**Product**
- Floor-mounted six-axis robot arm for spray painting, run from our separate control cabinet.

**Who needs it, and why**
- Public transport workshops and state technical colleges spray panels and seat frames by hand. Finish varies and painters are scarce.
- They buy by framework tender and repair with their own fitters. Motors, gear units, bearings and seals must be catalogue items.
- Volume: 400 a year.

**Performance**
- Payload 10 kg at the tool flange; reach 1,450 mm from axis 1 to the wrist centre.
- Travel, axes 1 to 6: ±165°; 95° forward and 70° back from upright; 85° down and 75° up from square to the upper arm; ±180°; ±115°; ±360°.
- Speed, axes 1 to 6: 190, 173, 223, 250, 270 and 336°/s.
- Repeatability ±0.2 mm.

**Limits**
- Arm mass at most 180 kg, for the workshops' floor cranes.
- Base with its connector within 600 × 450 mm.
- Works cost at most €7,500 without cabinet.

**Surroundings**
- Waterborne paint only, in areas with no explosion rating. Overspray and damp wiping: IP54.

**Must fit**
- Tool face ISO 9409-1-50-4-M6.
- Cabinet: six 220 V servo drives, 24 V for brakes, one 72-pole heavy-duty connector, size 16B.
- Places for paint valves within 1 m of the tool flange. The user routes paint and air outside the arm.

**Service**
- Axis positions survive a year without power.
- After a crash into the end of travel on axes 1 to 3, fitters repair the arm without lifting it off its base.

**Maker**
- A machine builder with machining, sheet-metal, moulding, welding, paint and assembly shops, and regional suppliers of castings, forgings, gears, plastics and electronics.

# The design

**1. Full reach loads the shoulder**

The shoulder stands 170 mm out from axis 1. An upper arm of 640 and a forearm of 620, offset by 160, give 170 + 640 + √(620² + 160²) = 1,450 mm.

With the arm level, the flange is 1,393 mm from axis 2. The payload takes 10 × 9.81 × 1.393 = 137 N·m. I estimate the upper arm, elbow, forearm and wrist, with their drives, at 18, 16, 8 and 2 kg. With them the total is about 412 N·m, the whole continuous rating of the axis 2 drive. Mass beyond the shoulder therefore decides the layout. The links from the upper arm outward are aluminium; the base and turret are iron.

**2. Motors sit at their joints**

- *A parallel linkage, with the axis 3 drive at the shoulder.* It would take 7.8 kg off the elbow: 7.8 × 9.81 × 0.64 = 49 N·m. But 160° of elbow travel leaves only 10° to the linkage's dead centre at each end, where rod forces rise about sixfold. Its open joints would also collect paint. It loses.
- *Wrist motors at the elbow, with long shafts.* Moving the 1.2 and 0.62 kg motors back saves about 10 N·m, 2 % of the shoulder's load. Extra shafts and bevel gears, with their backlash, are not worth that.

The upper arm stands on one side only, so one casting joins both joints and the conduit clamps fit inside it.

**3. Gear units for ±0.2 mm**

Axes 1 to 3 have cycloidal reducers and axes 4 to 6 strain-wave units, chosen for low backlash.

| Axis | Motor | Ratio | Motor speed at full axis speed |
|---|---|---|---|
| 1 | 1.5 kW | 109 | 3,450 rpm |
| 2 | 1.5 kW | 121 | 3,490 rpm |
| 3 | 750 W | 121 | 4,500 rpm |
| 4 | 400 W | 98 | 4,070 rpm |
| 5 | 200 W | 80 | 3,600 rpm |
| 6 | 100 W | 80 | 4,480 rpm |

All are rated at 3,000 rpm, which would give axis 3 only 149°/s, and are ordered for short runs at 4,500.

- Axis 2: 412 / 121 = 3.4 N·m before losses; the motor gives 1,500 W / 314 rad/s = 4.8.
- Axis 3: the payload takes 74 N·m. The forearm and wrist, 10 kg at no more than 0.64 m, add at most 63. The elbow's 16 kg, centred by my estimate within 100 mm of the axis, add up to 16. The rating is 167, a margin of about 9 % that the weighed masses must confirm.
- Axes 4 and 5: 10 × 9.81 × 0.113 = 11 N·m from the payload, against 63 and 34.
- Axis 6: its 17 N·m holds 10 kg up to 170 mm off centre.

**4. Wires across axis 1 bend instead of twisting**

A straight harness has about 280 mm between the floor cover and the turret's deck: 165° / 0.28 m = 590° a metre. The encoder cable is rated for 360.

So 960 mm of harness lies in the base as a flat coil of 690°. A steel sleeve through the hollow reducer turns with the turret and drives the coil's inner end. Over the travel the wrap runs from 855° to 525°, and the mean radius from 64 to 105 mm. The axis 1 motor stands 100 mm behind the axis, on a 23:77 gear pair, to leave the centre free.

**5. Wires through the wrist**

Axis 4 is hollow, so its motor lies below it and drives by belt. The wires twist 180° over the 685 mm between ties, or 263° a metre. At axis 5 the leads of the last motor pass a tube in the bearing side of the fork, then cross in a coil of a turn and a half, 412 mm long. Two conduit loops outside cross axes 2 and 3.

**6. Ends of travel that fitters can renew**

Axes 2 and 3 have keyed steel blocks with 5 mm rubber buffers, held by two M8 screws each.

Axis 1 meets a Ø24 post behind the turret's skirt. The drive's peak of 1,225 N·m at 147 mm gives 8.3 kN. At a 55 mm lever this puts about 340 MPa on the shank, just below the yield of S355. In a harder runaway the post is meant to bend before a casting breaks. With axis 1 at 55°, a flat on the turret's rim lets the post lift out.

**7. Overspray**

Covers seal on 1 mm nitrile gaskets squeezed to 0.8. Under one of the shoulder cap's two lower screws the turret's wall is 10 mm thick, and a 12 mm thread would break through it; bosses inside close both holes. Lip seals and O-rings close the grease rooms of axes 1 to 3. The forearm's side panels are flame-retardant polycarbonate, which needs no earth wire. Four M6 bosses on the elbow take paint valves.

**8. Sand castings to keep cost down**

Links milled from solid would waste most of their metal, and 400 a year is too few to repay die-casting tools of this size. Sand casting gives hollow links from simple patterns. It asks for draft, cores that can be held, and 3 mm of stock on the main machined faces. Cutting is kept to fits, seats, stop slots, zero marks and holes.

**Making**

- Base: grey cast iron. Turret: ductile iron. Both sand cast and milled.
- Upper arm, elbow, forearm, wrist body: A356-T6, cored sand castings.
- Hood, caps, rear cover, cover frames: A356, sand cast, joint face milled.
- Gears: 42CrMo4, hobbed and induction hardened.
- Sleeve, axis 4 shaft, axis 5 trunnion, tool flange: C45, turned.
- Collar, adapter, gland flanges, lead tube and hub: 6061, turned.
- Wire bushes and guide: acetal, turned.
- Motor, bolt and connector plates, floor cover: laser-cut steel.
- Gaskets, buffers and panels: die-cut.
- Bought: motors with brakes and absolute encoders, reducers, belts, pulleys, bearings, seals, conduit fittings, connector, cells.

**Assembly and service**

1. Fit the stop post and seal to the base; fit the sleeve and axis 1 reducer to the turret from below.
2. Lower the turret, bolt the reducer from inside the base, and clamp the coil's hub on the sleeve.
3. Fit the axis 1 motor, the axis 2 drive and the upper arm.
4. Build the elbow with the drives of axes 3 and 4, and bolt it on.
5. Add the collar, forearm and wrist body, then the axis 5 drive. Its output screws go in through the opposite bore, so the axis 6 motor follows.
6. Lay the harness, fit the connector plate and close the covers.

Belts are tightened by sliding motor plates. Either backup cell can be changed while the other feeds the encoders.

**Check against the brief**

- Payload: to be tested. On the flange face axis 2 has no continuous margin. With the load's centre 100 mm further out it needs about 422 N·m, 2 % over the reducer's rating. That rating is set by bearing life, which falls to (412 / 422)^(10/3) = 0.92 of its rated hours if the arm always works there; the drive's peak is 1,029 N·m. This stays open: the mean torque over a painting cycle has to be worked out before release, and above 412 N·m axis 2 needs a larger reducer. The links must still be weighed, as their masses are my estimates.
- Reach: met, 1,450 mm.
- Travel: met; the buffers of axes 1 to 3 lie 1 to 2° beyond. Axes 4 to 6 have software limits only.
- Speed: to be tested; axes 3 and 6 run at the motors' short-term limit.
- Repeatability: to be tested.
- Mass: specified at 161 kg, my sum over the links. To be weighed.
- Base: met, 506 × 380 mm over the connector's latches.
- IP54: to be tested. The arm is not purged and has no explosion rating: it suits waterborne paint, not solvent booths.
- Tool face: met, four M6 on a 50 mm circle, a 31.5 mm recess and a 6 mm dowel hole. Cabinet: met, 220 V motors and 24 V brakes on a 72-pole connector, size 16B. Valve places: met, at most about 720 mm from the tool flange.
- Catalogue parts: met for motors, gear units, bearings and seals. The axis 1 gear pair and the flat cover gaskets are our own. The buyer has yet to be asked whether spares from us will do; if not, the pair must become catalogue gears and the gaskets be cut from catalogue nitrile sheet.
- Year without power: met; one 8.5 Ah cell at 6 × 0.1 mA lasts 14,000 hours, about 19 months.
- Crash repair: access is met; the post's bending and the cast stop lugs of axes 2 and 3 are to be tested. The force of a full-speed impact on those lugs must be worked out first; if it would break them, their blocks must be made to yield sooner.
- Harness life: to be tested. The turns of the axis 1 coil rub on each other, and both coils keep their bend radii only at the lengths laid.
- Cost: not costed, so €7,500 isn't shown; quotes for the drives and castings, and our own shop hours, must be added up. Sand castings, one motor type for axes 1 and 2, and one cover frame for both sides serve it.

design.py (build123d, millimetres) builds the pieces and their assembly, and ends with product, the parts list, where each made piece names the folder of its shop programs. Its other words: bodies: what moves as one, the first standing still; joins: how the copies of a body hold; joints: a tree, each at 0 in the pose drawn; couples: gears, screws, belts and cables; order: each copy with the way it comes from, and how far; show: about six seconds of the product at work; stands: false if it is held, hung or bolted down; mounted: what a wall, door or bench holds; yearly: how many are made in a year; spec: the ratings, loads, sizes and flows of such a product; drives: what moves each axis; tools: tool points with their payload; harnesses: wires and cables with their ends, holds and runs, cut to length. Part 1 of 5:

FILE: design.py
"""Six-axis painting robot arm: 10 kg payload, 1450 mm reach to the wrist centre."""

import math
from bisect import bisect
from collections import namedtuple
from functools import cache
from itertools import accumulate

from build123d import *


# ---------------------------------------------------------------- axes and pose
SHOULDER_OUT, SHOULDER_UP = 170, 457
ARM_LENGTH = 640
ELBOW_OFFSET = 160
FOREARM_LENGTH = 620
FLANGE_REACH = 113
ARM_LEAN, WRIST_LIFT = 30, 32  # degrees back from upright, and up from the forearm

FLOOR, FLIP = Location(), Rot(180, 0, 0)
ARM = Pos(SHOULDER_OUT, 0, SHOULDER_UP) * Rot(0, -ARM_LEAN, 0)
ELBOW = ARM * Pos(0, 0, ARM_LENGTH)
FORE = ELBOW * Pos(FOREARM_LENGTH, 0, ELBOW_OFFSET)
WRIST = FORE * Rot(0, -WRIST_LIFT, 0)

# ---------------------------------------------------------------- shop standards
PITCH = {3: 0.5, 4: 0.7, 5: 0.8, 6: 1, 8: 1.25, 10: 1.5, 14: 2}
CLEAR = {3: 3.4, 4: 4.5, 5: 5.5, 6: 6.6, 8: 9, 10: 11, 14: 15}
CAP_HEAD = {3: (5.5, 2.5), 4: (7, 3), 5: (8.5, 4), 6: (10, 5), 8: (13, 6), 10: (16, 8), 14: (21, 12)}  # ISO 4762 head and key
SUNK_HEAD = 2.24  # ISO 10642, in thread diameters
STOCK, COVER_STOCK = 3, 2  # left on cast faces for machining
LEAD = 0.5  # lead-in chamfers
EDGE_BREAK = 0.4  # on the cut edges that a hand meets
PLAY = 0.05  # taken off each spigot
PRESS, SLIDE = 0.02, 0.02  # interference of a tight bearing ring, and play of one that floats
DRILL_POINT = 140
GASKET, GASKET_GAP = 1, 0.8  # as cut, and as squeezed
CORD, GROOVE_DEEP, GROOVE_WIDE = 2, 1.6, 2.7  # O-rings
RING_LEAD, RING_LEAD_ANGLE, RING_STRETCH = 2.5, 30, 1.02  # an O-ring on a spigot: the cone that it enters by, and its stretch

# A seat is a plane whose z points out of the metal; holes go down from it.
Holes = namedtuple("Holes", "seat points d depth pitch through", defaults=(0, True))
Bore = namedtuple("Bore", "seat d depth")
# A notch is milled into a rim, down to this radius. A joint is at its zero when the flanks of its two marks are flush.
Notch = namedtuple("Notch", "seat radius angle depth wide", defaults=(5, 4))
NOTCH_RUN = 14
WAYS = {"+x": ((1, 0, 0), (0, 1, 0)), "-x": ((-1, 0, 0), (0, -1, 0)), "+y": ((0, 1, 0), (-1, 0, 0)),
        "-y": ((0, -1, 0), (1, 0, 0)), "+z": ((0, 0, 1), (1, 0, 0)), "-z": ((0, 0, -1), (1, 0, 0))}
CENTRE = [(0, 0)]


def seat(way, x=0, y=0, z=0):
    return Plane((x, y, z), x_dir=WAYS[way][1], z_dir=WAYS[way][0])


def polar(radius, angle):
    return radius * math.cos(math.radians(angle)), radius * math.sin(math.radians(angle))


def radial_seat(x, y, z, radius, angle):
    """A seat on the rim of a drum whose axis runs along y through x, z."""
    c, s = polar(1, angle)
    return Plane((x + radius * c, y, z + radius * s), x_dir=(0, 1, 0), z_dir=(c, 0, s))


def side_seat(x, y, z, angle):
    """An upright seat that looks this way in plan."""
    return Plane((x, y, z), x_dir=(*polar(1, angle + 90), 0), z_dir=(*polar(1, angle), 0))


def under_seat(radius, angle, z):
    """A seat that looks down, with its y away from the J1 axis."""
    return Plane((*polar(radius, angle), z), x_dir=(*polar(1, angle + 90), 0), z_dir=(0, 0, -1))


def ring(circle, count, start=0):
    return [polar(circle / 2, start + 360 * k / count) for k in range(count)]


def grid(width, height, x=0, y=0):
    return [(x + i * width / 2, y + j * height / 2) for i, j in ((1, 1), (-1, 1), (-1, -1), (1, -1))]


def pair(span, x=0, y=0):
    return [(x - span / 2, y), (x + span / 2, y)]


def tapped(on, points, d, depth, through=False, pitch=None):
    return Holes(on, points, d, depth, pitch or PITCH[d], through)


def clearance(taps, thickness):
    """The plain holes of a piece that lies on these threads, in that piece's own frame."""
    return Holes(Plane.XY.offset(thickness), taps.points, CLEAR[taps.d], thickness)


def spot_faces(holes, d, height):
    """Flat seats for the heads over these holes."""
    return Holes(holes.seat.offset(height), holes.points, d, height, 0, False)


def drill_depth(holes):
    return holes.depth + 3 * holes.pitch


# ---------------------------------------------------------------- bought drives
Servo = namedtuple("Servo", "watts frame length pilot pilot_high circle screw flange shaft shaft_long key key_long end_screw grams")
SERVO_1500 = Servo(1500, 130, 170, 110, 6, 145, 8, 12, 22, 45, 6, 28, 6, 8000)
SERVO_750 = Servo(750, 80, 125, 70, 3, 90, 6, 8, 19, 35, 6, 20, 5, 3000)
SERVO_400 = Servo(400, 60, 120, 50, 3, 70, 5, 7, 14, 30, 5, 16, 0, 1600)
SERVO_200 = Servo(200, 60, 103, 50, 3, 70, 5, 7, 14, 30, 5, 16, 0, 1200)
SERVO_100 = Servo(100, 40, 92, 30, 2.5, 46, 4, 5, 8, 25, 3, 10, 3, 620)
BRAKE_FROM, ENCODER_FROM = 0.58, 0.82  # shares of a motor's length
ENCODER_SHARE, SOCKET_HIGH, SOCKET_SPAN = 0.64, 3, 15

Cycloid = namedtuple("Cycloid", "flange thick circle count screw spigot spigot_long nose nose_top carrier out bore face_ring bolt bolts")
RV_50C = Cycloid(222, 22, 208, 8, 8, 182, 18, 190, 35, 176, 42, 57, 110, 10, ring(140, 9))
RV_40E = Cycloid(190, 24, 175, 16, 8, 160, 12, 160, 44, 135, 53, 26, 122, 14, [(x, y) for x in (-39, 39) for y in (-27, 0, 27)])
RV_20E = Cycloid(145, 20, 134, 16, 6, 122, 10, 122, 37, 105, 45, 22, 92, 10, [(x, y) for x in (-28, 28) for y in (-19, 0, 19)])
CRANK_GEAR = 8  # how far the spur gears stand off the carrier
InputGear = namedtuple("InputGear", "hub hub_end pinion end")
J2_INPUT, J3_INPUT = InputGear(35, 50, 18, 65), InputGear(30, 39, 15, 50)

Wave = namedtuple("Wave", "flange thick circle count screw body output out_circle out_count out_screw")
WAVE_25 = Wave(115, 9, 102, 12, 4, 90, 76, 57, 12, 4)
WAVE_20 = Wave(93, 8, 82, 6, 5, 72, 50, 30, 8, 5)
WAVE_17 = Wave(78, 8, 69, 6, 4, 63, 38, 22, 6, 4)
J4_BODY_DEEP, J4_OUT, J4_IN, J4_IN_D, J4_IN_CIRCLE, J4_BORE = 27.5, 21, 33.5, 42, 35.5, 29
J5_OUT, J5_COVER, J6_OUT = 21, 12, 33

BELT_PITCH, BELT_WIDE = 3, 9  # HTD 3M
SMALL_TEETH, J4_MOTOR_TEETH, LARGE_TEETH = 32, 36, 44
J4_BELT_TEETH, J4_CENTRES = 80, 59.9
J5_BELT_TEETH, J5_CENTRES = 132, 150
PULLEY_HUB, PULLEY_LONG, PULLEY_FROM = 6, 18, 13  # the last from the motor's face

Ring = namedtuple("Ring", "bore outer wide")
J1_BEARING, J4_BEARING, J5_BEARING = Ring(50, 65, 7), Ring(30, 42, 7), Ring(30, 42, 7)
J1_SEAL, J2_SEAL, J3_SEAL, J5_SEAL, J6_SEAL = Ring(40, 62, 7), Ring(35, 52, 7), Ring(30, 47, 7), Ring(30, 42, 7), Ring(18, 32, 5)


def case_points(unit):
    return ring(unit.circle, unit.count, 180 / unit.count)


def bolt_rows(unit):
    return [x for x, y in unit.bolts if y == 0]


def output_points(unit):
    return ring(unit.out_circle, unit.out_count)


def motor_points(motor):
    return ring(motor.circle, 4, 45)


# ---------------------------------------------------------------- ranges and end stops
# A cast lug meets a steel block that sits in a slot and has a rubber buffer on each flank. The buffers are renewed after a crash.
J1_RANGE, J2_RANGE, J3_RANGE = (-165, 165), (ARM_LEAN - 70, ARM_LEAN + 95), (-75, 85)
J1_OVERRUN, J2_OVERRUN, J3_OVERRUN = 1.5, 2, 1  # degrees from the end of the range to the buffer
Stop = namedtuple("Stop", "long wide high sunk buffer")
STOP_BLOCK = Stop(54, 16, 16, 4, 5)
# The block of J1 is the head of a post that stands in the open behind the skirt. Its shank holds the drive's peak torque; in a runaway
# at full speed and reach (340 J) it bends over by 25 degrees, at 22 kN, and the post is renewed
J1_STOP, POST_D, POST_FREE, POST_HELD = Stop(21, 25, 44, 4, 10), 24, 30, 50
REAR_STOP_ANGLE = 180  # J2 and J3 have a second block at the back
MARK_ANGLE = 157.5  # of the zero marks of J2 and J3


def free_angle(travel, overrun):
    return travel[1] - travel[0] + 2 * overrun


# ---------------------------------------------------------------- base
FOOT, FOOT_THICK, FOOT_CORNER, FOOT_FLAT, FOOT_WAIST = 380, 18, 138, 105, 164
CONE_FOOT_R, CONE_TOP_R, CONE_TOP, CONE_FILLET, BASE_TOP = 154, 134, 140, 8, 190
BASE_WALL, DECK_UNDER, DECK_TOP, DECK_WELL_R = 10, 156, 176, 112
BOX_BACK, BOX_WIDE, BOX_LOW, BOX_TOP, BOX_DRAFT = -268, 204, 25, 175, 1
BOX_MID, BOX_EDGE, BOX_BLEND = (BOX_LOW + BOX_TOP) / 2, 5, 12
FOOT_RELIEF = (180, 3)  # across the underside both ways, so that the base stands on its four corners
BOX_WINDOW = (168, 120)
ANCHOR_HOLES = Holes(seat("+z", z=FOOT_THICK), grid(254, 332) + grid(332, 254), 14, FOOT_THICK)
FOOT_DOWELS = Holes(seat("+z", z=FOOT_THICK), grid(282, 282), 8, FOOT_THICK)
UNDER_DECK = seat("-z", z=DECK_UNDER)
DECK_FACING = Bore(UNDER_DECK.offset(STOCK), 224, STOCK)
J1_CARRIER_BORE = Bore(seat("+z", z=DECK_TOP + 5), RV_50C.carrier, 5)
J1_BOLT_HOLES = Holes(UNDER_DECK, RV_50C.bolts, CLEAR[RV_50C.bolt], DECK_TOP - DECK_UNDER)
J1_SEAL_BORE, DECK_HOLE = Bore(seat("+z", z=DECK_TOP), J1_SEAL.outer, 17), 52
FLOOR_RECESS, FLOOR_COVER_D, FLOOR_COVER_THICK = Bore(seat("-z"), 312, 8), 311, 2
FLOOR_LAND = FLOOR_RECESS.seat.offset(-FLOOR_RECESS.depth)
FLOOR_TAPS = tapped(FLOOR_LAND, ring(300, 8, 22.5), 4, 9)
GLIDE_D, GLIDE_THICK = 282, 1  # the J1 coil slides on this disc, which is bonded to the floor cover with elastic adhesive
BRACKET_SPAN, BRACKET_FOOT, BRACKET_WIDE, BRACKET_LONG, BRACKET_THICK, BRACKET_KNEE = 20, 13, 16, 105, 4, 18
COIL_START, COIL_WRAP = 150, 690  # degrees: where the J1 coil is tied to the base, and how far it winds clockwise from there
BASE_BRACKET = under_seat(88, COIL_START, DECK_UNDER)
BASE_BRACKET_TAPS = tapped(BASE_BRACKET, pair(BRACKET_SPAN), 5, 11)
BASE_EARTH_TAP = tapped(UNDER_DECK, [(-50, -72)], 5, 11)
# The stop post sits in a boss under the box's roof, with a slot to bend in; a cross screw from inside the box clamps and clocks it
POST_X, POST_SCREW_DOWN = -153, 66
J1_STOP_SEAT = seat("+z", POST_X, 0, BASE_TOP - J1_STOP.sunk)
POST_SOCKET, POST_SLOT = Holes(J1_STOP_SEAT.offset(-POST_FREE), CENTRE, POST_D, POST_HELD + 1, 0, False), (26, 48, 12)
POST_BOSS_R, POST_BOSS_LOW = 32, 98
POST_GRIP = POST_BOSS_R - POST_D / 2
POST_TAP = tapped(seat("-x", -POST_D / 2, 0, -POST_SCREW_DOWN), CENTRE, 10, POST_D, True)
POST_HOLE = Holes(Plane(J1_STOP_SEAT.location * POST_TAP.seat.offset(POST_GRIP).location), CENTRE, CLEAR[POST_TAP.d], POST_GRIP + 2)
POST_SINK = SUNK_HEAD * POST_TAP.d
# J1 is greased from under its reducer, and the old grease leaves at the roof of the gear room
INLET_ANGLE, INLET_LEVEL = 60, (DECK_UNDER + DECK_TOP) / 2
J1_INLET = tapped(side_seat(*polar(CONE_TOP_R, INLET_ANGLE), INLET_LEVEL, INLET_ANGLE), CENTRE, 10, 10, True, 1)
J1_INLET_WAY = Holes(J1_INLET.seat, CENTRE, 9, 88)
J1_INLET_POINT = 0.3 * J1_INLET_WAY.d  # the drill's point, in the floor of the well
J1_INLET_WELL = Holes(seat("+z", z=DECK_TOP), [polar(38, INLET_ANGLE)], 26, J1_SEAL_BORE.depth - J1_SEAL.wide - 1, 0, False)  # ends above the seal
BOX_FACE = seat("-x", BOX_BACK, 0, BOX_MID)
BOX_TAPS = tapped(BOX_FACE, grid(182, 134) + [(0, 67), (0, -67)], 5, 11)
ZERO_SEAT = seat("+x", 132, 0, 183)
ZERO_BLOCK = (26, 13, 9)
ZERO_TAPS = tapped(ZERO_SEAT, pair(15), 4, 8)
RATING_PLATE = (88, 66, 0.8)
RATING_SEAT = Plane((-204, -BOX_WIDE / 2 + (98 - BOX_LOW) * math.tan(math.radians(BOX_DRAFT)), 98),
                    x_dir=(1, 0, 0), z_dir=(0, *polar(1, 180 - BOX_DRAFT)))

# connector plate and what it carries
PLATE_SIZE, PLATE_THICK = (197, 148), 6
PLATE_SEAT = BOX_FACE.offset(GASKET_GAP)
PLATE_OUT, PLATE_IN = Plane.XY.offset(PLATE_THICK), seat("-z")
CONNECTOR_AT, CONNECTOR_CUTOUT, CONNECTOR_HOLES = (0, -32), (82, 35), (103, 32)  # heavy-duty housing, size 16B
CONNECTOR_TAPS = tapped(PLATE_OUT, grid(*CONNECTOR_HOLES, *CONNECTOR_AT), 4, PLATE_THICK, True)
BOARD_SIZE, BOARD_THICK, BOARD_HOLES, BOARD_AT, STANDOFF = (64, 48), 1.6, (55, 39), (0, -28), 8
BOARD_TAPS = tapped(PLATE_IN, grid(*BOARD_HOLES, *BOARD_AT), 3, PLATE_THICK, True)
CELL_D, CELL_LONG, CELL_CLIP_D, CELL_CLIP_REACH = 26, 50, 25.4, 21
CELL_TAPS = tapped(PLATE_IN, pair(84, 0, -28), 5, PLATE_THICK, True)
EARTH_TAP = tapped(PLATE_IN, [(70, 36)], 5, PLATE_THICK, True)
CLIP_BAND, CLIP_WIDE = 1.2, 12

# ---------------------------------------------------------------- turret
SKIRT_R, SKIRT_LOW, RIM_R, RIM_LOW, RIM_TOP = 139, 192, 152, 237, 253
SKIRT_NOTCH = (6, 5)  # in the zero mark
DRUM_R, SEAM, DRUM_END = 104, -105, 97
TURRET_WALL = 8
# rows: height, back, front, half width, fullness
TURRET_NECK = [(246, -72, 145, 95, 3.6), (285, -56, 146, 95, 3.6), (317, -24, 157, 95, 3.6), (347, 6, 187, 95, 3.6),
               (374, 30, 226, 95, 3.6), (400, 52, 247, 94, 3.6), (450, 84, 256, 92, 3.6)]
MOTOR_TUB = [(244, -138, -20, 55, 3), (262, -170, -8, 82, 3), (282, -184, 0, 93, 3), (330, -185, 0, 94, 3)]
J1_SEAT = seat("-z", z=DECK_TOP + RV_50C.out)
GEAR_MODULE, PINION_TEETH, WHEEL_TEETH, BACKLASH = 2, 23, 77, 0.08
J1_CENTRES = GEAR_MODULE * (PINION_TEETH + WHEEL_TEETH) / 2
WHEEL_LOW, WHEEL_WIDE, GEAR_ROOF, TURRET_DECK = 251, 14, 268, 288
SKIRT_EDGE, SKIRT_ROOM_R = seat("-z", z=SKIRT_LOW), SKIRT_R - TURRET_WALL
SKIRT_LUG_SPAN = 360 - free_angle(J1_RANGE, J1_OVERRUN)  # the lug that carries the zero mark meets the stop post
SKIRT_RIB_R, SKIRT_ROOF = 118, 223  # a rib backs the lug inside the skirt
RIM_FLAT_ANGLE = 125  # with this flat turned to the back, the stop post lifts out past the rim
RIM_FLAT = side_seat(*polar(SKIRT_R - 1, RIM_FLAT_ANGLE), RIM_LOW, RIM_FLAT_ANGLE)
J1_FACING = Bore(J1_SEAT.offset(STOCK), RV_50C.flange + 6, STOCK)
J1_SPIGOT_BORE = Bore(J1_SEAT, RV_50C.spigot, 20)
# The J1 input stands on a bearing in the reducer's carrier, and floats 0.3 under the shoulder of its upper one
J1_LOWER_BEARING = J1_SEAT.origin.Z + RV_50C.spigot_long - J1_BEARING.wide - 2
J1_BEARING_BORE = Bore(seat("-z", z=GEAR_ROOF), J1_BEARING.outer + SLIDE, J1_BEARING.wide + 0.3)
SLEEVE_BORE = Bore(J1_BEARING_BORE.seat.offset(-J1_BEARING_BORE.depth), 62, 9)
J1_CASE_TAPS = tapped(J1_SEAT, case_points(RV_50C), RV_50C.screw, 16)
J1_MOTOR = Plane((-J1_CENTRES, 0, TURRET_DECK), x_dir=(0, -1, 0), z_dir=(0, 0, 1))
MOTOR_WELL, MOTOR_WELL_R = 140, 31
J1_RING_SEAT = Bore(J1_MOTOR, SERVO_1500.pilot + 2 * GROOVE_WIDE, GROOVE_DEEP)
J1_PILOT_BORE = Bore(J1_MOTOR.offset(-GROOVE_DEEP), SERVO_1500.pilot, 6)
J1_MOTOR_TAPS = tapped(J1_MOTOR, motor_points(SERVO_1500), SERVO_1500.screw, 11)
HOOD_LAND = seat("+z", -J1_CENTRES, 0, 320)
HOOD_FLANGE, HOOD_FLANGE_R, HOOD_FLANGE_THICK = (160, 182), 55, 6
HOOD_WIDE, HOOD_R, HOOD_SHOULDER, HOOD_HIGH, HOOD_INSET, COVER_WALL = 154, 50, 128, 154, 19, 4
HOOD_TAPS = tapped(HOOD_LAND, grid(40, 169), 5, 11)
RIM_MID = (RIM_LOW + RIM_TOP) / 2
J1_GREASE = tapped(seat("+x", RIM_R, 0, RIM_MID), CENTRE, 8, 11, pitch=1)  # for the gears alone
J1_OUTLET = tapped(seat("+y", 28, TURRET_NECK[0][3], GEAR_ROOF - 3), CENTRE, 8, 9, True, 1)
J1_GREASE_WAYS = [Holes(J1_GREASE.seat, CENTRE, 7, 70), Holes(J1_OUTLET.seat, CENTRE, 7, 20)]
FIXTURE_HOLES = Holes(J1_FACING.seat, grid(116, 216), 6.8, 43)  # they hold the casting on the mill and are then plugged
FIXTURE_TAPS = tapped(seat("+z", z=RIM_TOP + 3), FIXTURE_HOLES.points, 8, 12, True)
J2_AXIS = seat("+y", SHOULDER_OUT, 0, SHOULDER_UP)
J2_SEAT = seat("-y", SHOULDER_OUT, SEAM, SHOULDER_UP)
J2_MOTOR = Plane((SHOULDER_OUT, -27, SHOULDER_UP), x_dir=(1, 0, 0), z_dir=(0, 1, 0))
J2_CHAMBER, MOTOR_PAD = 53, 6
J2_SPIGOT_BORE = Bore(J2_SEAT, RV_40E.spigot, 14)
J2_SEAL_BORE = Bore(J2_SEAT.offset(-J2_CHAMBER), J2_SEAL.outer, 8)
J2_FACING = Bore(J2_MOTOR.offset(STOCK), 170, STOCK)
J2_PILOT_BORE = Bore(J2_MOTOR, SERVO_1500.pilot, 7)
J2_CASE_TAPS = tapped(J2_SEAT, case_points(RV_40E), RV_40E.screw, 19)
J2_MOTOR_TAPS = tapped(J2_MOTOR, motor_points(SERVO_1500), SERVO_1500.screw, 11)
J2_FIXTURE = tapped(J2_MOTOR.offset(-MOTOR_PAD), ring(143, 4), 8, 14, True, 1)  # they hold the casting on the mill and are then plugged
CAP_LAND = J2_AXIS.offset(DRUM_END)
CAP_R, CAP_HIGH, CAP_FLANGE = 100, 55, 6
CAP_TAIL = [(-40, -55), (30, -139), (140, -139), (152, -105), (85, 20)]  # over the cable window
TAIL_ROOM, TAIL_FLOOR = [(60, -40), (75, -111), (145, -111), (95, -14), (75, -14)], 11  # cores out the wedge between tail and drum
DRUM_RIBS = (24, 16.5, (0, 90, 150))  # width, depth and angles of the feed ribs
CAP_GROOVES = (40, 110, 180, 230, 270, 270)  # the ways in which they open
CAP_TAPS = tapped(CAP_LAND, [polar(94, a) for a in CAP_GROOVES[:4]] + pair(66, 84, -132), 5, 12)
CABLE_WINDOW, CABLE_WINDOW_D = (92, -83), 56
TURRET_BRACKET = seat("+y", SHOULDER_OUT - CABLE_WINDOW[0], DRUM_END, 338)
TURRET_BRACKET_TAPS = tapped(TURRET_BRACKET, pair(BRACKET_SPAN), 5, 11, True)
GLAND_D, GLAND_THICK, GLAND_BOSS, GLAND_HIGH, GLAND_THREAD, GLAND_CIRCLE = 90, 4, 54, 13, 32, 78
FITTING_D, FITTING_HIGH, CONDUIT_D, CONDUIT_BORE = 42, 18, 25, 19
TURRET_GLAND = seat("-y", 0, -122, 310)
TURRET_GLAND_TAPS = tapped(TURRET_GLAND, ring(GLAND_CIRCLE, 4, 45), 4, 10)
STOP_SCREWS, STOP_PAD_WIDE = pair(16, 8), 32
J2_STOP_ANGLES = (-25, REAR_STOP_ANGLE)
J2_STOP_TAPS = [tapped(radial_seat(SHOULDER_OUT, -77, SHOULDER_UP, DRUM_R + 1, angle), STOP_SCREWS, 8, 16) for angle in J2_STOP_ANGLES]
J2_OUTLET = tapped(radial_seat(SHOULDER_OUT, -60, SHOULDER_UP, DRUM_R - 0.5, 135), CENTRE, 8, 12, True, 1)
TURRET_MARK = Notch(J2_SEAT, 99.5, MARK_ANGLE)
GUSSET, GUSSET_FACE, GUSSET_THICK = [(-36, 338), (20, 278), (50, 278), (50, 345), (100, 400), (82, 425), (-14, 378)], seat("-y", y=-100), 12
LABEL_PADS = [(seat("-y", 58, -101, 269), 42, 15), (side_seat(141, -89, 328, -65), 24, 18)]  # each between two ridges
TURRET_PIP = seat("-y", 121, -98, 326)

# ---------------------------------------------------------------- upper arm (x forward, z from shoulder to elbow)
LOWER_EYE_R, UPPER_EYE_R, ARM_BACK_R, ARM_FRONT_R = 103, 81, 1340, 580
ARM_INNER, ARM_EDGE, ARM_FACE, ARM_DRAFT, ARM_BEVEL = -107, -198, -208, 3, 14
ARM_SCOOP = [(-107, 106), (-120, 135), (-126, 200), (-126, 330), (-126, 470), (-120, 530), (-107, 556)]  # y and z of the inner side
ARM_WALL = 6
LOWER_POCKET, UPPER_POCKET = ((0, 0), 76, (-39, 86), 39), ((0, ARM_LENGTH), 53, (-36, 562), 30)  # two circles each
LOWER_FLOOR, UPPER_FLOOR = seat("-y", 0, -181, 0), seat("-y", 0, -168, ARM_LENGTH)
BOLT_LAND, BOLT_LAND_HIGH = (34, 90, 15), 4  # the J2 bolt plates lie on two raised lands
CAST_FLOORS = (LOWER_FLOOR.origin.Y + BOLT_LAND_HIGH, UPPER_FLOOR.origin.Y - 2)
ARM_MIDDLE = -50
CORE_WINDOWS, CORE_WINDOW_D = [(ARM_MIDDLE, 170), (ARM_MIDDLE, 482)], 44  # in the inner wall, for the two legs that the core stands on
ARM_BOSSES, ARM_BOSS_D = grid(54, 324, ARM_MIDDLE, 331), 32
ARM_FLUTE = ((-51, 177), (-66, 340), (-51, 499), (-44, 340))
J2_EYE, J3_EYE = seat("+y", 0, SEAM - 1, 0), seat("+y", 0, SEAM - 1, ARM_LENGTH)
J2_SHROUD = [(0, 97), (35, 97), (35, 84), (47, 84)]  # depth and radius round the reducer
J3_SHROUD = [(0, 74.5), (30, 74.5), (30, 67), (39, 67)]
HUB_CONE = (8, 11)  # metal beside and behind a shroud's floor, through which the hub feeds it as it freezes
SHROUD_BORES = [Bore(eye, 2 * radius, depth) for eye, (depth, radius) in ((J2_EYE, J2_SHROUD[1]), (J3_EYE, J3_SHROUD[1]))]  # the flanges turn in them
J2_CARRIER_BORE = Bore(J2_EYE.offset(-J2_SHROUD[-1][0]), RV_40E.carrier, 5)
J3_CARRIER_BORE = Bore(J3_EYE.offset(-J3_SHROUD[-1][0]), RV_20E.carrier, 5)
J2_BOLT_HOLES = Holes(LOWER_FLOOR, RV_40E.bolts, CLEAR[RV_40E.bolt], 23)
J3_BOLT_HOLES = Holes(UPPER_FLOOR, RV_20E.bolts, CLEAR[RV_20E.bolt], 18)
LOWER_FACING, UPPER_FACING = Bore(LOWER_FLOOR.offset(2), 136, 2), Bore(UPPER_FLOOR.offset(2), 92, 2)
POCKET_TAPS = tapped(UPPER_FLOOR, [(-48, -3), (-44, -25)], 5, 10)  # two spare fixings, closed by their screws
POCKET_SPOTS = spot_faces(POCKET_TAPS, 10, UPPER_FACING.depth)
ARM_GREASE = [tapped(holes.seat, [at], 8, holes.depth, True, 1) for holes, at in ((J2_BOLT_HOLES, (0, -40)), (J3_BOLT_HOLES, (0, 30)))]  # the inlets
SHROUD_HOLES = [Holes(on, [polar(r, angle + side) for side in (-14, 14)], 6.6, 30) for on, r, angle in
                ((J2_CARRIER_BORE.seat, 76, 66), (J3_CARRIER_BORE.seat, 59, -65))]  # they hold the casting on the mill
BOLT_PLATE = (80, 26, 3)
J3_BOLT_PLATE = (60, 22, 4)
CLAMP_SPAN, CLAMP_SIZE, CLAMP_PINCH = 58, (72, 14, 18), 1  # the clamps themselves
CLAMP_SEATS = [seat("-y", ARM_MIDDLE, ARM_FACE, z) for z in (138, 520)]
CLAMP_HOLES = [Holes(on, pair(CLAMP_SPAN), CLEAR[6], ARM_WALL) for on in CLAMP_SEATS]
ARM_LUG_SPAN = J2_STOP_ANGLES[1] - J2_STOP_ANGLES[0] - free_angle(J2_RANGE, J2_OVERRUN)
ARM_LUG_ANGLE = J2_STOP_ANGLES[0] + J2_RANGE[1] - ARM_LEAN + J2_OVERRUN + ARM_LUG_SPAN / 2
ARM_LUG_IN, ARM_LUG_OUT, ARM_LUG_LONG = 110, 126, 35  # it reaches over the shoulder's drum
J3_STOP_ANGLES = (-14, REAR_STOP_ANGLE)
J3_STOP_TAPS = [tapped(radial_seat(0, -115, ARM_LENGTH, 88, angle), [(-x, y) for x, y in STOP_SCREWS], 8, 15, True) for angle in J3_STOP_ANGLES]
ARM_DIMPLE = Holes(J3_STOP_TAPS[0].seat.offset(-8), [(-47, 0)], 6, 2.5, 0, False)
ARM_MARKS = [Notch(J2_EYE, TURRET_MARK.radius, 180 - MARK_ANGLE), Notch(J3_EYE, 77.5, 180 - MARK_ANGLE)]  # arm upright, forearm square to it

# ---------------------------------------------------------------- elbow housing (x along the forearm)
ELBOW_DRUM_R, ELBOW_DRUM_END, ELBOW_BACK, ELBOW_NOSE = 78, 75, -112, 117
# rows: place along the forearm, keel, radius about J4, fullness below
ELBOW_BODY = [(-120, 34, 72, 2.6), (-80, 8, 77, 2.6), (-40, -25, 78, 2.4), (0, -22, 78, 2.1), (22, 4, 78, 1.9), (40, 34, 78, 1.9),
              (56, 58, 76, 2), (76, 79, 72, 2), (98, 92, 67, 2), (125, 100, 60, 2)]
ELBOW_WEB = [(-40, 58), (-15, 78), (10, 82), (35, 82), (60, 88), (82, 102), (108, 115)]  # height and front of the web under the nose
ELBOW_ROOM = [(-126, 47, 59, 2.6), (-102, 45, 60, 2.6), (-84, 23, 69, 2.6), (-40, -15, 72, 2.4), (0, -10, 72, 2.1),
              (20, 14, 72, 1.9), (38, 44, 72, 1.9), (56, 68, 70, 2), (82, 91, 64, 2)]
J3_AXIS, J3_SEAT = seat("+y"), seat("-y", 0, SEAM, 0)
J3_MOTOR = Plane((0, -44, 0), x_dir=(-1, 0, 0), z_dir=(0, 1, 0))
J3_CHAMBER = 41
J3_SPIGOT_BORE = Bore(J3_SEAT, RV_20E.spigot, 12)
J3_SEAL_BORE = Bore(J3_SEAT.offset(-J3_CHAMBER), J3_SEAL.outer, 8)
J3_FACING = Bore(J3_MOTOR.offset(STOCK), 106, STOCK)
J3_PILOT_BORE = Bore(J3_MOTOR, SERVO_750.pilot, 4)
J3_CASE_TAPS = tapped(J3_SEAT, case_points(RV_20E), RV_20E.screw, 17)
J3_MOTOR_TAPS = tapped(J3_MOTOR, motor_points(SERVO_750), SERVO_750.screw, 14)
J3_FIXTURE = tapped(J3_MOTOR.offset(-MOTOR_PAD), pair(100), 8, 14, True, 1)  # they hold the casting on the mill and are then plugged
J3_OUTLET = tapped(radial_seat(0, -73, 0, ELBOW_DRUM_R - 1, 180), CENTRE, 8, 20, True, 1)
ELBOW_LUG_SPAN = J3_STOP_ANGLES[1] - J3_STOP_ANGLES[0] - free_angle(J3_RANGE, J3_OVERRUN)
ELBOW_LUG_ANGLE = J3_STOP_ANGLES[0] + J3_RANGE[1] + J3_OVERRUN + ELBOW_LUG_SPAN / 2
ELBOW_LUG = (72, 122, ELBOW_LUG_SPAN)  # a web from the drum to the gland's boss
ELBOW_BAND, ELBOW_BAND_AT = [(0, -32), (66, -32), (77, -21), (78, 0), (77, 4), (66, 12), (0, 12)], (9, 0, 2)  # the web runs out round the drum
ELBOW_RIBS = (20, 14.5, (0, 180, 270))  # width, depth and angles of the feed ribs
ELBOW_CAP_LAND = J3_AXIS.offset(ELBOW_DRUM_END)
ELBOW_CAP_R, ELBOW_CAP_HIGH = 76, 15
ELBOW_CAP_TAPS = tapped(ELBOW_CAP_LAND, ring(139, 4, 45), 4, 10)
ELBOW_GLAND = seat("-y", -10, -100, ELBOW_OFFSET)
ELBOW_FACET = side_seat(31, -105, ELBOW_OFFSET, -57)  # a flat that runs from the gland's boss out into the nose
GLAND_FACING = ((0, 0), GLAND_D / 2 + 6, (24, 0), GLAND_D / 2 + 6)
ELBOW_GLAND_TAPS = tapped(ELBOW_GLAND, ring(GLAND_CIRCLE, 4, 45), 4, 10)
VALVE_BARS = [tapped(seat("+z", x, 0, z), [(0, -30), (0, 30)], 6, 9) for x, z in ((20, 250), (80, 238))]
VALVE_BOSS_D = 17
J4_NOSE = seat("+x", ELBOW_NOSE, 0, ELBOW_OFFSET)
J4_MOUTH = Bore(J4_NOSE, WAVE_25.flange + 1, 18)
J4_SEAT = J4_NOSE.offset(-J4_MOUTH.depth)
J4_BODY_BORE = Bore(J4_SEAT, WAVE_25.body, 19)
J4_CASE_TAPS = tapped(J4_SEAT, case_points(WAVE_25), WAVE_25.screw, 9)
BULKHEAD, BULKHEAD_THICK = seat("-x", -60, 0, ELBOW_OFFSET), 10
J4_BEARING_BORE = Bore(seat("+x", *BULKHEAD.offset(-BULKHEAD_THICK).origin), J4_BEARING.outer + SLIDE, BULKHEAD_THICK + 2)  # its ring floats
J4_MOTOR_SEAT = seat("-x", BULKHEAD.origin.X, 0, ELBOW_OFFSET - J4_CENTRES)
J4_MOTOR = Plane(J4_MOTOR_SEAT.origin, x_dir=(0, 0, 1), z_dir=(1, 0, 0))
MOTOR_PLATE, MOTOR_PLATE_THICK, MOTOR_WINDOW, BELT_TAKE_UP = (90, 62), 5, 66, 3
PLATE_RECESS, PLATE_RECESS_R = (94, 66), 10
J4_PLATE_TAPS = tapped(J4_MOTOR_SEAT, grid(76, 44), 4, BULKHEAD_THICK, True)
GUIDE_TAPS, GUIDE_STANDOFF = tapped(BULKHEAD, pair(58), 4, BULKHEAD_THICK, True), 40
GUIDE_SPOTS = spot_faces(GUIDE_TAPS, 10, 2)
LEAD_WINDOW, WIRE_WINDOW_D = (50, -10), 24
TIE_TONGUE, TIE_TONGUE_DOWN = (10, 6, 22), 116  # under a notch below the J4 motor
REAR_LAND = seat("-x", ELBOW_BACK, 0, ELBOW_OFFSET)
REAR_COVER, REAR_COVER_HIGH = (-126, 72, 2.6), 22  # keel, radius, fullness
REAR_CROWN = 18  # room for the wrist's wires to turn into the J4 tube
REAR_TAPS = tapped(REAR_LAND, pair(66, 0, 57) + pair(131, 0, -20) + pair(74, 0, -109), 4, 9)
COLLAR_SEAT, COLLAR_D, COLLAR_THICK, COLLAR_SPIGOT = J4_NOSE.offset(1), 121, 14, 72
COLLAR_TAPS = tapped(Plane.XY.offset(COLLAR_THICK), ring(104, 6, 30), 6, COLLAR_THICK, True)
DOWEL, DOWEL_LONG = 5, 12  # clocks the forearm to the collar
COLLAR_DOWEL = Holes(COLLAR_TAPS.seat, [(52, 0)], DOWEL - PRESS, 7, 0, False)
ELBOW_MARKS, COLLAR_MARK = [Notch(J3_SEAT, 73.5, MARK_ANGLE), Notch(J4_NOSE, 59.5, 0)], Notch(COLLAR_TAPS.seat, 58, 0, COLLAR_THICK)
TUBE_D, TUBE_WALL, TUBE_LONG, TUBE_PROUD = 22, 1, 242, 4  # it passes a Micro-Fit 2x4 plug beside the wrist's other wires

# ---------------------------------------------------------------- forearm (origin at the wrist centre)
FORE_ROOT = COLLAR_SEAT.origin.X + COLLAR_THICK - FOREARM_LENGTH
FORE_FLANGE_R, FORE_FLANGE_THICK, FORE_GRIP = 60, 14, 12  # the last under the screws, on their spot faces
# rows: place, half width, half height, height of the six ribs, fullness; the neck squares up as it blends into the head
FORE_NECK = [(-481, 56, 56, 1, 2), (-472, 48, 48, 6, 2), (-458, 41, 41, 7, 2), (-435, 37, 37, 6.5, 2), (-380, 36, 36, 6, 2), (-310, 37, 37, 6, 2),
             (-272, 41, 39, 6, 2), (-248, 49, 42, 5, 2), (-226, 60, 46, 2, 2.1), (-195, 64, 48, 0, 2.7), (-170, 63, 50, 0, 3.2)]
RIB_SHAPE = (1, 0.85, 0.45, 0.1, 0, 0, 0, 0, 0, 0.1, 0.45, 0.85)  # at steps of 5 degrees
NECK_BORE, NECK_FLARE = 62, [(-310, 30, 29), (-270, 36, 34), (-242, 44, 37), (-190, 44, 39)]
# outlines: nose radius, where the sides begin to close, centre and radius of the tail
HEAD, HEAD_POCKET = (58, -125, -196, 42), (47.5, -125, -196, 31.5)
FRAME_TOP, PANEL, FRAME_WINDOW = (43.5, -112, -180, 24.5), (41, -112, -180, 22), (37, -112, -180, 18)
HEAD_HALF, FORK_HALF, FORK_CORED, CHEEK_FLOOR, CHEEK_EDGE = 67, 45, 47, 55, 4
# The wrist runs between two lands on the cored cheeks, which are milled in one set-up with the reducer's seat
FORK_LANDS = [Bore(seat(facing, y=side * (FORK_HALF - STOCK)), d, STOCK) for facing, side, d in (("+y", -1, 104), ("-y", 1, 66))]
THROAT = [(-88, -60), (-65, -28), (-65, 28), (-88, 60)]
FRAME_HIGH, PANEL_THICK = 20, 1.5
FORE_FACE = seat("-x", FORE_ROOT)
FORE_SPIGOT_BORE = Bore(FORE_FACE, COLLAR_SPIGOT, 7)
FORE_HOLES = Holes(seat("+x", FORE_ROOT + FORE_GRIP), COLLAR_TAPS.points, CLEAR[6], FORE_GRIP)
FORE_DOWEL = Holes(FORE_FACE, [(-x, y) for x, y in COLLAR_DOWEL.points], DOWEL + SLIDE, 6, 0, False)
COVER_POINTS = [(52.5, 0)] + [(x, s * z) for x, z in ((-26, 52.5), (-125, 52.5), (-203, 36.5)) for s in (1, -1)]
NEAR_LAND = seat("-y", 0, -HEAD_HALF, 0)
FAR_LAND = Plane((0, HEAD_HALF, 0), x_dir=(1, 0, 0), z_dir=(0, 1, 0))
NEAR_TAPS, FAR_TAPS = tapped(NEAR_LAND, COVER_POINTS, 4, 10), tapped(FAR_LAND, COVER_POINTS, 4, 10)
J5_SEAT, TRUNNION_SEAT = NEAR_LAND.offset(-14), FAR_LAND.offset(-14)
J5_FACING = Bore(NEAR_LAND, WAVE_20.flange + 0.6, 14)
J5_BODY_BORE = Bore(J5_SEAT, WAVE_20.body, 12)
J5_CASE_TAPS = tapped(J5_SEAT, case_points(WAVE_20), WAVE_20.screw, 8, True)
J5_MOTOR_SEAT = seat("-y", -J5_CENTRES, J5_SEAT.origin.Y, 0)
J5_MOTOR = Plane(J5_MOTOR_SEAT.origin, x_dir=(0, 0, -1), z_dir=(0, 1, 0))
J5_PLATE, J5_PLATE_RECESS = (94, MOTOR_PLATE[1]), (98, PLATE_RECESS[1])  # longer, as its slots lie lengthwise
J5_PLATE_TAPS = tapped(J5_MOTOR_SEAT, J4_PLATE_TAPS.points, 4, 8, True)
TRUNNION_FACING = Bore(TRUNNION_SEAT.offset(2), 62, 2)
TRUNNION_BORE = Bore(TRUNNION_SEAT, 43, 12)
TRUNNION_TAPS = tapped(TRUNNION_SEAT, ring(52, 4, 45), 4, 8, True)
TIE_RIB_AT, TIE_RIB = (-232, 22), (22, 6)
TIE_RIB_HOLES = Holes(seat("+y", TIE_RIB_AT[0], TIE_RIB_AT[1] + TIE_RIB[1] / 2), [(0, -9), (0, 9)], 10, TIE_RIB[1])
LEAD_CLIP_D, LEAD_CLIP_REACH = 5, 10
LEAD_CLIP_TAP = tapped(FAR_LAND.offset(CHEEK_FLOOR - HEAD_HALF), [(-19, -32)], 4, CHEEK_FLOOR - FORK_CORED, True)
FORE_MARK = Notch(NEAR_LAND, HEAD[0] - 2.5, 90, HEAD_HALF - FORK_HALF)

# ---------------------------------------------------------------- wrist (x along J6)
WRIST_HALF, WRIST_DISC_R, WRIST_DISC_TO, WRIST_BOSS_R, WRIST_NOSE = 44, 48, -24, 29, 58
WRIST_BARREL = [(0, -55), (20, -53), (32, -49), (36, -42), (36, 20), (40, 44), (40, WRIST_NOSE + 8), (0, WRIST_NOSE + 8)]
WRIST_ROOM, WRIST_ROOM_BACK = 47, -44
WRIST_NEAR, WRIST_FAR, WRIST_FACE = seat("-y", 0, -WRIST_HALF, 0), seat("+y", 0, WRIST_HALF, 0), seat("+x", WRIST_NOSE)
WRIST_RECESS = Bore(WRIST_NEAR, WAVE_20.body + 2, 10)
WRIST_PILOT = Bore(WRIST_NEAR.offset(-WRIST_RECESS.depth), WAVE_20.output, 2)
WRIST_BEARING_BORE = Bore(WRIST_FAR, J5_BEARING.outer - PRESS, 17)
WRIST_ACCESS = Bore(WRIST_FAR.offset(-WRIST_BEARING_BORE.depth), 39.5, 53)
WRIST_HOLES = Holes(seat("+y", 0, -26, 0), output_points(WAVE_20), CLEAR[WAVE_20.out_screw], 6)
WRIST_DATUM = WRIST_HOLES._replace(points=CENTRE, d=12)  # bored with the pilot; the bearing's seat is centred from it
ADAPTER_BORE = Bore(WRIST_FACE, 61, 7)
J6_CASE_TAPS = tapped(WRIST_FACE, case_points(WAVE_17), WAVE_17.screw, 9)
WRIST_MARKS = [Notch(WRIST_NEAR, WRIST_DISC_R - 2.5, FORE_MARK.angle), Notch(WRIST_FACE, 36.5, 180)]
ADAPTER_THICK, ADAPTER_SPIGOT = 5, 6
J6_SEAT = WRIST_FACE.offset(ADAPTER_THICK)
J6_MOTOR = Plane((WRIST_NOSE - ADAPTER_SPIGOT, 0, 0), x_dir=(0, 0, 1), z_dir=(-1, 0, 0))
FLANGE_SEAT = J6_SEAT.offset(J6_OUT)
FLANGE_HIGH = FLANGE_REACH - FLANGE_SEAT.origin.X

# ---------------------------------------------------------------- screw seats and threads of the castings
FORE_SPOTS = spot_faces(FORE_HOLES._replace(points=ring(133, 6, 30)), 40, 20)  # scallops between the ribs

HOOD_HOLES, CAP_HOLES = clearance(HOOD_TAPS, HOOD_FLANGE_THICK), clearance(CAP_TAPS, CAP_FLANGE)
ELBOW_CAP_HOLES = clearance(ELBOW_CAP_TAPS, 7)
ELBOW_CAP_NOTCHES = [Notch(Plane.XY.offset(ELBOW_CAP_HIGH), math.hypot(x, y) - 4, math.degrees(math.atan2(y, x)), ELBOW_CAP_HIGH - ELBOW_CAP_HOLES.depth, 8)
                     for x, y in ELBOW_CAP_TAPS.points]
REAR_HOLES, FRAME_HOLES = clearance(REAR_TAPS, 8), clearance(NEAR_TAPS, 7)
HOOD_SPOTS, CAP_SPOTS = spot_faces(HOOD_HOLES, 14, 1), spot_faces(CAP_HOLES, 10, 1)
REAR_SPOTS, FRAME_SPOTS = spot_faces(REAR_HOLES, 8, 17), spot_faces(FRAME_HOLES, 10, 14)
BASE_THREADS = [FLOOR_TAPS, BASE_BRACKET_TAPS, BASE_EARTH_TAP, BOX_TAPS, ZERO_TAPS, J1_INLET]
TURRET_THREADS = [J1_CASE_TAPS, J1_MOTOR_TAPS, HOOD_TAPS, J1_GREASE, J1_OUTLET, FIXTURE_TAPS, J2_CASE_TAPS, J2_MOTOR_TAPS, J2_FIXTURE, J2_OUTLET, CAP_TAPS,
                  TURRET_BRACKET_TAPS, TURRET_GLAND_TAPS, *J2_STOP_TAPS]
ARM_THREADS = [*ARM_GREASE, *J3_STOP_TAPS, POCKET_TAPS]
ELBOW_THREADS = [J3_CASE_TAPS, J3_MOTOR_TAPS, J3_FIXTURE, J3_OUTLET, ELBOW_CAP_TAPS, ELBOW_GLAND_TAPS, *VALVE_BARS, J4_CASE_TAPS, J4_PLATE_TAPS,
                 GUIDE_TAPS, REAR_TAPS]
FOREARM_THREADS = [NEAR_TAPS, FAR_TAPS, J5_CASE_TAPS, J5_PLATE_TAPS, TRUNNION_TAPS, LEAD_CLIP_TAP]


# ================================================================ features
def spin(points, on=Plane.XY, mode=Mode.ADD):
    """Revolves a half section, given as radius and height, about the seat's normal."""
    section = Face(Wire.make_polygon([on.from_local_coords((r, 0, z)) for r, z in points]))
    revolve(section, Axis(on.origin, on.z_dir), mode=mode)


def disc(d, low, high, on=Plane.XY, mode=Mode.ADD, at=(0, 0)):
    centre = Plane(on.from_local_coords((*at, low)), x_dir=on.x_dir, z_dir=on.z_dir)
    add(Solid.make_cylinder(d / 2, high - low, centre), mode=mode)


def pad(outline, low, high, on=Plane.XY, mode=Mode.ADD, taper=0):
    extrude(on.offset(low) * outline, amount=high - low, dir=on.z_dir, taper=taper, mode=mode)


def bore(*bores):
    """Machined seats, each with its lead-in."""
    for on, d, depth in bores:
        spin([(0, -depth), (d / 2, -depth), (d / 2, -LEAD), (d / 2 + LEAD, 0), (0, 0)], on, Mode.SUBTRACT)


def ring_lead_in(*bores):
    for on, d, _ in bores:
        flare = math.tan(math.radians(RING_LEAD_ANGLE))
        spin([(0, -RING_LEAD - 1), (d / 2 - flare, -RING_LEAD - 1), (d / 2 + RING_LEAD * flare, 0), (0, 0)], on, Mode.SUBTRACT)


def notch(*notches):
    for on, radius, angle, depth, wide in notches:
        pad(egg(polar(radius + wide / 2, angle), wide / 2, polar(radius + NOTCH_RUN, angle), wide / 2), -depth, 0.5, on, Mode.SUBTRACT)


def stop_slot(stop, *taps):
    """The slot that keys a stop block, between two faced cheeks."""
    for holes in taps:
        pad(polygon(grid(stop.long + 20, stop.wide)), 0, stop.sunk, holes.seat, Mode.SUBTRACT)
        pad(polygon(grid(stop.long + 20, STOP_PAD_WIDE + 4)), stop.sunk, stop.sunk + 5, holes.seat, Mode.SUBTRACT)


def recess(*bores):
    for on, d, depth in bores:
        disc(d, -depth, 0, on, Mode.SUBTRACT)


def drill(*sets):
    """Plain and tapped holes; a blind thread has its pilot hole and drill point below it."""
    for holes in sets:
        r, core = holes.d / 2, (holes.d - holes.pitch) / 2
        section = [(0, 0.5), (r, 0.5), (r, -holes.depth), (0, -holes.depth)]
        if holes.pitch and not holes.through:
            tip = drill_depth(holes) + core / math.tan(math.radians(DRILL_POINT / 2))
            section[3:] = [(core, -holes.depth), (core, -drill_depth(holes)), (0, -tip)]
        tool = Solid.revolve(Face(Wire.make_polygon([(x, 0, z) for x, z in section])), 360, Axis.Z)
        add([holes.seat.location * Pos(x, y) * tool for x, y in holes.points], mode=Mode.SUBTRACT)


# ================================================================ outlines
def rounded(width, height, radius):
    with BuildSketch(mode=Mode.PRIVATE) as outline:
        RectangleRounded(width, height, radius)
    return outline.face()


def polygon(points, radius=0):
    with BuildSketch(mode=Mode.PRIVATE) as outline:
        Polygon(*points, align=None)
        if radius:
            fillet(outline.vertices(), radius)
    return outline.face()


def circle(radius, x=0, y=0):
    return Face(Wire.make_circle(radius, Plane((x, y, 0))))


def ellipse(half_long, half_wide, x=0, y=0):
    return Face(Wire([Edge.make_ellipse(half_long, half_wide, Plane((x, y, 0)))]))


def inset(outline, by):
    return Face(outline.outer_wire().offset_2d(-by))


def egg(big, big_r, small, small_r, less=0):
    """Two circles and their common tangents."""
    a, b = Vector(big), Vector(small)
    way = math.degrees(math.atan2((b - a).Y, (b - a).X))
    spread = math.degrees(math.acos((big_r - small_r) / (b - a).length))
    p = [a + Vector(polar(big_r - less, way + t)) for t in (spread, 180, -spread)]
    q = [b + Vector(polar(small_r - less, way + t)) for t in (-spread, 0, spread)]
    return Face(Wire([Edge.make_three_point_arc(*p), Edge.make_line(p[2], q[0]), Edge.make_three_point_arc(*q), Edge.make_line(q[2], p[0])]))


def lug_outline(inner, outer, span, stop=STOP_BLOCK, less=0):
    """A stop lug on +x. Its flanks lie flat on the buffers of a block that stands half the span to either side."""
    c, s = polar(1, span / 2)
    half = [(x, (x * s - stop.wide / 2 - stop.buffer - less) / c) for x in (inner + less, outer - less)]
    return polygon([*((x, -y) for x, y in half), *half[::-1]])


def paddle(nose_r, knee, tail, tail_r, less=0):
    """The side view of the forearm's head: a round nose, straight sides, and arcs that close on a round tail."""
    r, t = nose_r - less, tail_r - less
    turn = 2 * math.degrees(math.atan2(r - t, knee - tail))
    x, y = polar(t, 90 + turn)
    return Face(Wire([Edge.make_three_point_arc((0, -r), (r, 0), (0, r)), Edge.make_line((0, r), (knee, r)),
                      Edge.make_tangent_arc((knee, r), (-1, 0), (tail + x, y)),
                      Edge.make_three_point_arc((tail + x, y), (tail - t, 0), (tail + x, -y)),
                      Edge.make_tangent_arc((tail + x, -y), polar(1, -turn), (knee, -r)), Edge.make_line((knee, -r), (0, -r))]))


def arm_outline(less=0):
    """Both eyes, joined by a bowed back and a hollow front that touch them."""
    low, top = Vector(0, 0), Vector(0, ARM_LENGTH)

    def centre(to_low, to_top):
        along = (to_low ** 2 - to_top ** 2 + ARM_LENGTH ** 2) / (2 * ARM_LENGTH)
        return Vector(math.sqrt(to_low ** 2 - along ** 2), along)

    back_at = centre(ARM_BACK_R - LOWER_EYE_R, ARM_BACK_R - UPPER_EYE_R)
    front_at = centre(ARM_FRONT_R + LOWER_EYE_R, ARM_FRONT_R + UPPER_EYE_R)
    front = [front_at + (p - front_at).normalized() * (ARM_FRONT_R + less) for p in (low, top / 2, top)]
    back = [back_at + (p - back_at).normalized() * (ARM_BACK_R - less) for p in (top, top / 2, low)]
    arcs = (front, (front[2], top + Vector(0, UPPER_EYE_R - less), back[0]), back, (back[2], (0, less - LOWER_EYE_R), front[0]))
    return Face(Wire([Edge.make_three_point_arc(*arc) for arc in arcs]))


def oval(low, high, half, low_n, high_n, middle=None, draft=1.5):
    """A section from y = low to high, half wide each side of x = 0, where it parts with draft. n: 2 an ellipse, 4 nearly square."""
    middle = (low + high) / 2 if middle is None else middle
    lean, spans, edges = half * math.tan(math.radians(draft)), 8, []
    fine = []
    for end, n in ((low, low_n), (high, high_n)):
        turns = [(math.sin(t) ** (2 / n), abs(math.cos(t)) ** (2 / n)) for t in (k * math.pi / 400 for k in range(201))]
        quarter = [Vector(half * s, middle + (end - middle - math.copysign(lean * s, end - middle)) * c) for s, c in turns]
        fine += quarter[-2::-1] if fine else quarter
    run = [0, *accumulate((b - a).length for a, b in zip(fine, fine[1:]))]
    step = run[-1] / (2 * spans)
    spots = [(bisect(run, k * step) - 1, k * step) for k in range(1, 2 * spans)]
    points = [fine[0], *(fine[i] + (fine[i + 1] - fine[i]) * ((s - run[i]) / (run[i + 1] - run[i])) for i, s in spots), fine[-1]]
    for side in (1, -1):
        ways = [Vector(way * side * half, side * lean).normalized() * step for way in (1, -1)]
        edges.append(Edge.make_spline([Vector(side * p.X, p.Y) for p in points[::side]], ways, parameters=list(range(2 * spans + 1)), scale=False))
    return Face(Wire(edges))


def ribbed(half_wide, half_high, rib, n):
    heights = RIB_SHAPE * 6
    points = [Vector((half_wide + rib * h) * c, (half_high + rib * h) * s) / (abs(c) ** n + abs(s) ** n) ** (1 / n)
              for h, (c, s) in zip(heights, ring(2, len(heights)))]
    return Face(Wire([Edge.make_spline(points, periodic=True, parameters=list(range(len(points) + 1)))]))


def even(rows, count=20):
    """Rows at even steps, on curves that pass through the given ones and never overshoot them."""
    steps = [math.hypot(b[0] - a[0], max(abs(v - u) for u, v in zip(a[1:], b[1:]))) for a, b in zip(rows, rows[1:])]
    rates = [[(v - u) / h for u, v in zip(a, b)] for a, b, h in zip(rows, rows[1:], steps)]
    slopes = [rates[0], *([2 * p * q / (p + q) if p * q > 0 else 0 for p, q in zip(a, b)] for a, b in zip(rates, rates[1:])), rates[-1]]
    out = []
    for i in range(count):
        s, k = i * sum(steps) / (count - 1), 0
        while k < len(steps) - 1 and s > steps[k]:
            s, k = s - steps[k], k + 1
        t, h = s / steps[k], steps[k]
        out.append([(1 + 2 * t) * (1 - t) ** 2 * a + t * (1 - t) ** 2 * h * p + t * t * (3 - 2 * t) * b + t * t * (t - 1) * h * q
                    for a, b, p, q in zip(rows[k], rows[k + 1], slopes[k], slopes[k + 1])])
    return out


def blend(sections, on=Plane.XY, mode=Mode.ADD, ruled=False):
    """Lofts through outlines, each at its height over the seat."""
    add(Solid.make_loft([(on.offset(height) * outline).outer_wire() for height, outline in sections], ruled), mode=mode)


# ================================================================ cast links: skin with its stock, cored room, machining
# The aluminium links come from the foundry in temper T6.
def foot_outline(less=0):
    half, edges = FOOT / 2 - less, []
    for turn in range(0, 360, 90):
        p = [Vector(x, y).rotate(Axis.Z, turn) for x, y in ((half, less / 2 - FOOT_CORNER), (half, -FOOT_FLAT), (FOOT_WAIST - less, 0),
                                                            (half, FOOT_FLAT), (half, FOOT_CORNER - less / 2), (FOOT_CORNER - less / 2, half))]
        edges += [Edge.make_line(*p[:2]), Edge.make_three_point_arc(*p[1:4]), Edge.make_line(*p[3:5]), Edge.make_line(*p[4:])]
    return Face(Wire(edges))


def box_blend(z, side):
    """The fillet between one side of the box and the cone, at this height."""
    cone_r = CONE_TOP_R + (CONE_TOP - z) * ((CONE_FOOT_R - CONE_TOP_R) / (CONE_TOP - FOOT_THICK) if z < CONE_TOP else 1 / (BASE_TOP + STOCK - CONE_TOP))
    y = BOX_WIDE / 2 - (z - BOX_LOW) * math.tan(math.radians(BOX_DRAFT)) + BOX_BLEND
    centre = Vector(-math.sqrt((cone_r + BOX_BLEND) ** 2 - y ** 2), side * y)
    to_box, to_cone = Vector(0, -side), -centre.normalized()
    a, middle, b = (centre + toward.normalized() * (BOX_BLEND + 0.2) for toward in (to_box, to_box + to_cone, to_cone))
    return Face(Wire([Edge.make_three_point_arc(a, middle, b), *Wire.make_polygon([b, b + to_cone * 4, a + to_box * 4, a], close=False).edges()]))


@cache
def base_skin():
    with BuildPart() as skin:
        with BuildSketch(Plane.XZ) as cone:
            Polygon((0, 1), (FOOT_WAIST - 2, 1), (FOOT_WAIST - 2, FOOT_THICK), (CONE_FOOT_R, FOOT_THICK), (CONE_TOP_R, CONE_TOP),
                    (CONE_TOP_R - 1, BASE_TOP + STOCK), (DECK_WELL_R + 1, BASE_TOP + STOCK), (DECK_WELL_R, DECK_TOP + 5), (0, DECK_TOP + 5), align=None)
            fillet(cone.vertices().sort_by_distance((CONE_FOOT_R, FOOT_THICK))[0], CONE_FILLET)
        revolve(axis=Axis.Z)
        blend([(-STOCK, foot_outline()), (FOOT_THICK, foot_outline(0.6))], ruled=True)
        with BuildPart() as box:
            pad(polygon(grid(200, BOX_WIDE, BOX_BACK + 90)), BOX_LOW, BOX_TOP, taper=BOX_DRAFT)
            fillet(box.edges().filter_by(Axis.X), BOX_EDGE)
            disc(2 * DECK_WELL_R, 0, BASE_TOP, mode=Mode.SUBTRACT)
        for side in (1, -1):
            blend([(z, box_blend(z, side)) for z in (BOX_LOW + BOX_EDGE, CONE_TOP, BOX_TOP - BOX_EDGE)], ruled=True)
    return skin.part


@cache
def base_room():
    with BuildPart() as room:
        with BuildSketch(Plane.XZ) as cone:
            Polygon((0, -10), (CONE_FOOT_R - BASE_WALL, -10), (CONE_FOOT_R - BASE_WALL, FOOT_THICK), (CONE_TOP_R - BASE_WALL - 2, DECK_UNDER - STOCK),
                    (0, DECK_UNDER - STOCK), align=None)
            fillet(cone.vertices().sort_by_distance((CONE_TOP_R, DECK_UNDER))[0], 6)
        revolve(axis=Axis.Z)
        disc(DECK_HOLE, CONE_TOP, BASE_TOP)
        pad(rounded(*BOX_WINDOW, 10), -20, 12, BOX_FACE)
        pad(rounded(BOX_WIDE - 22, BOX_TOP - BOX_LOW - 16, 8), -132, -16, BOX_FACE)
        pad(Pos(0, -12) * rounded(BOX_WIDE - 22, 110, 8), -200, -100, BOX_FACE)
        pad(Pos(POST_X + 3, 0) * rounded(2 * POST_BOSS_R + 6, 2 * POST_BOSS_R, 18), POST_BOSS_LOW, BOX_TOP, mode=Mode.SUBTRACT)
    return room.part
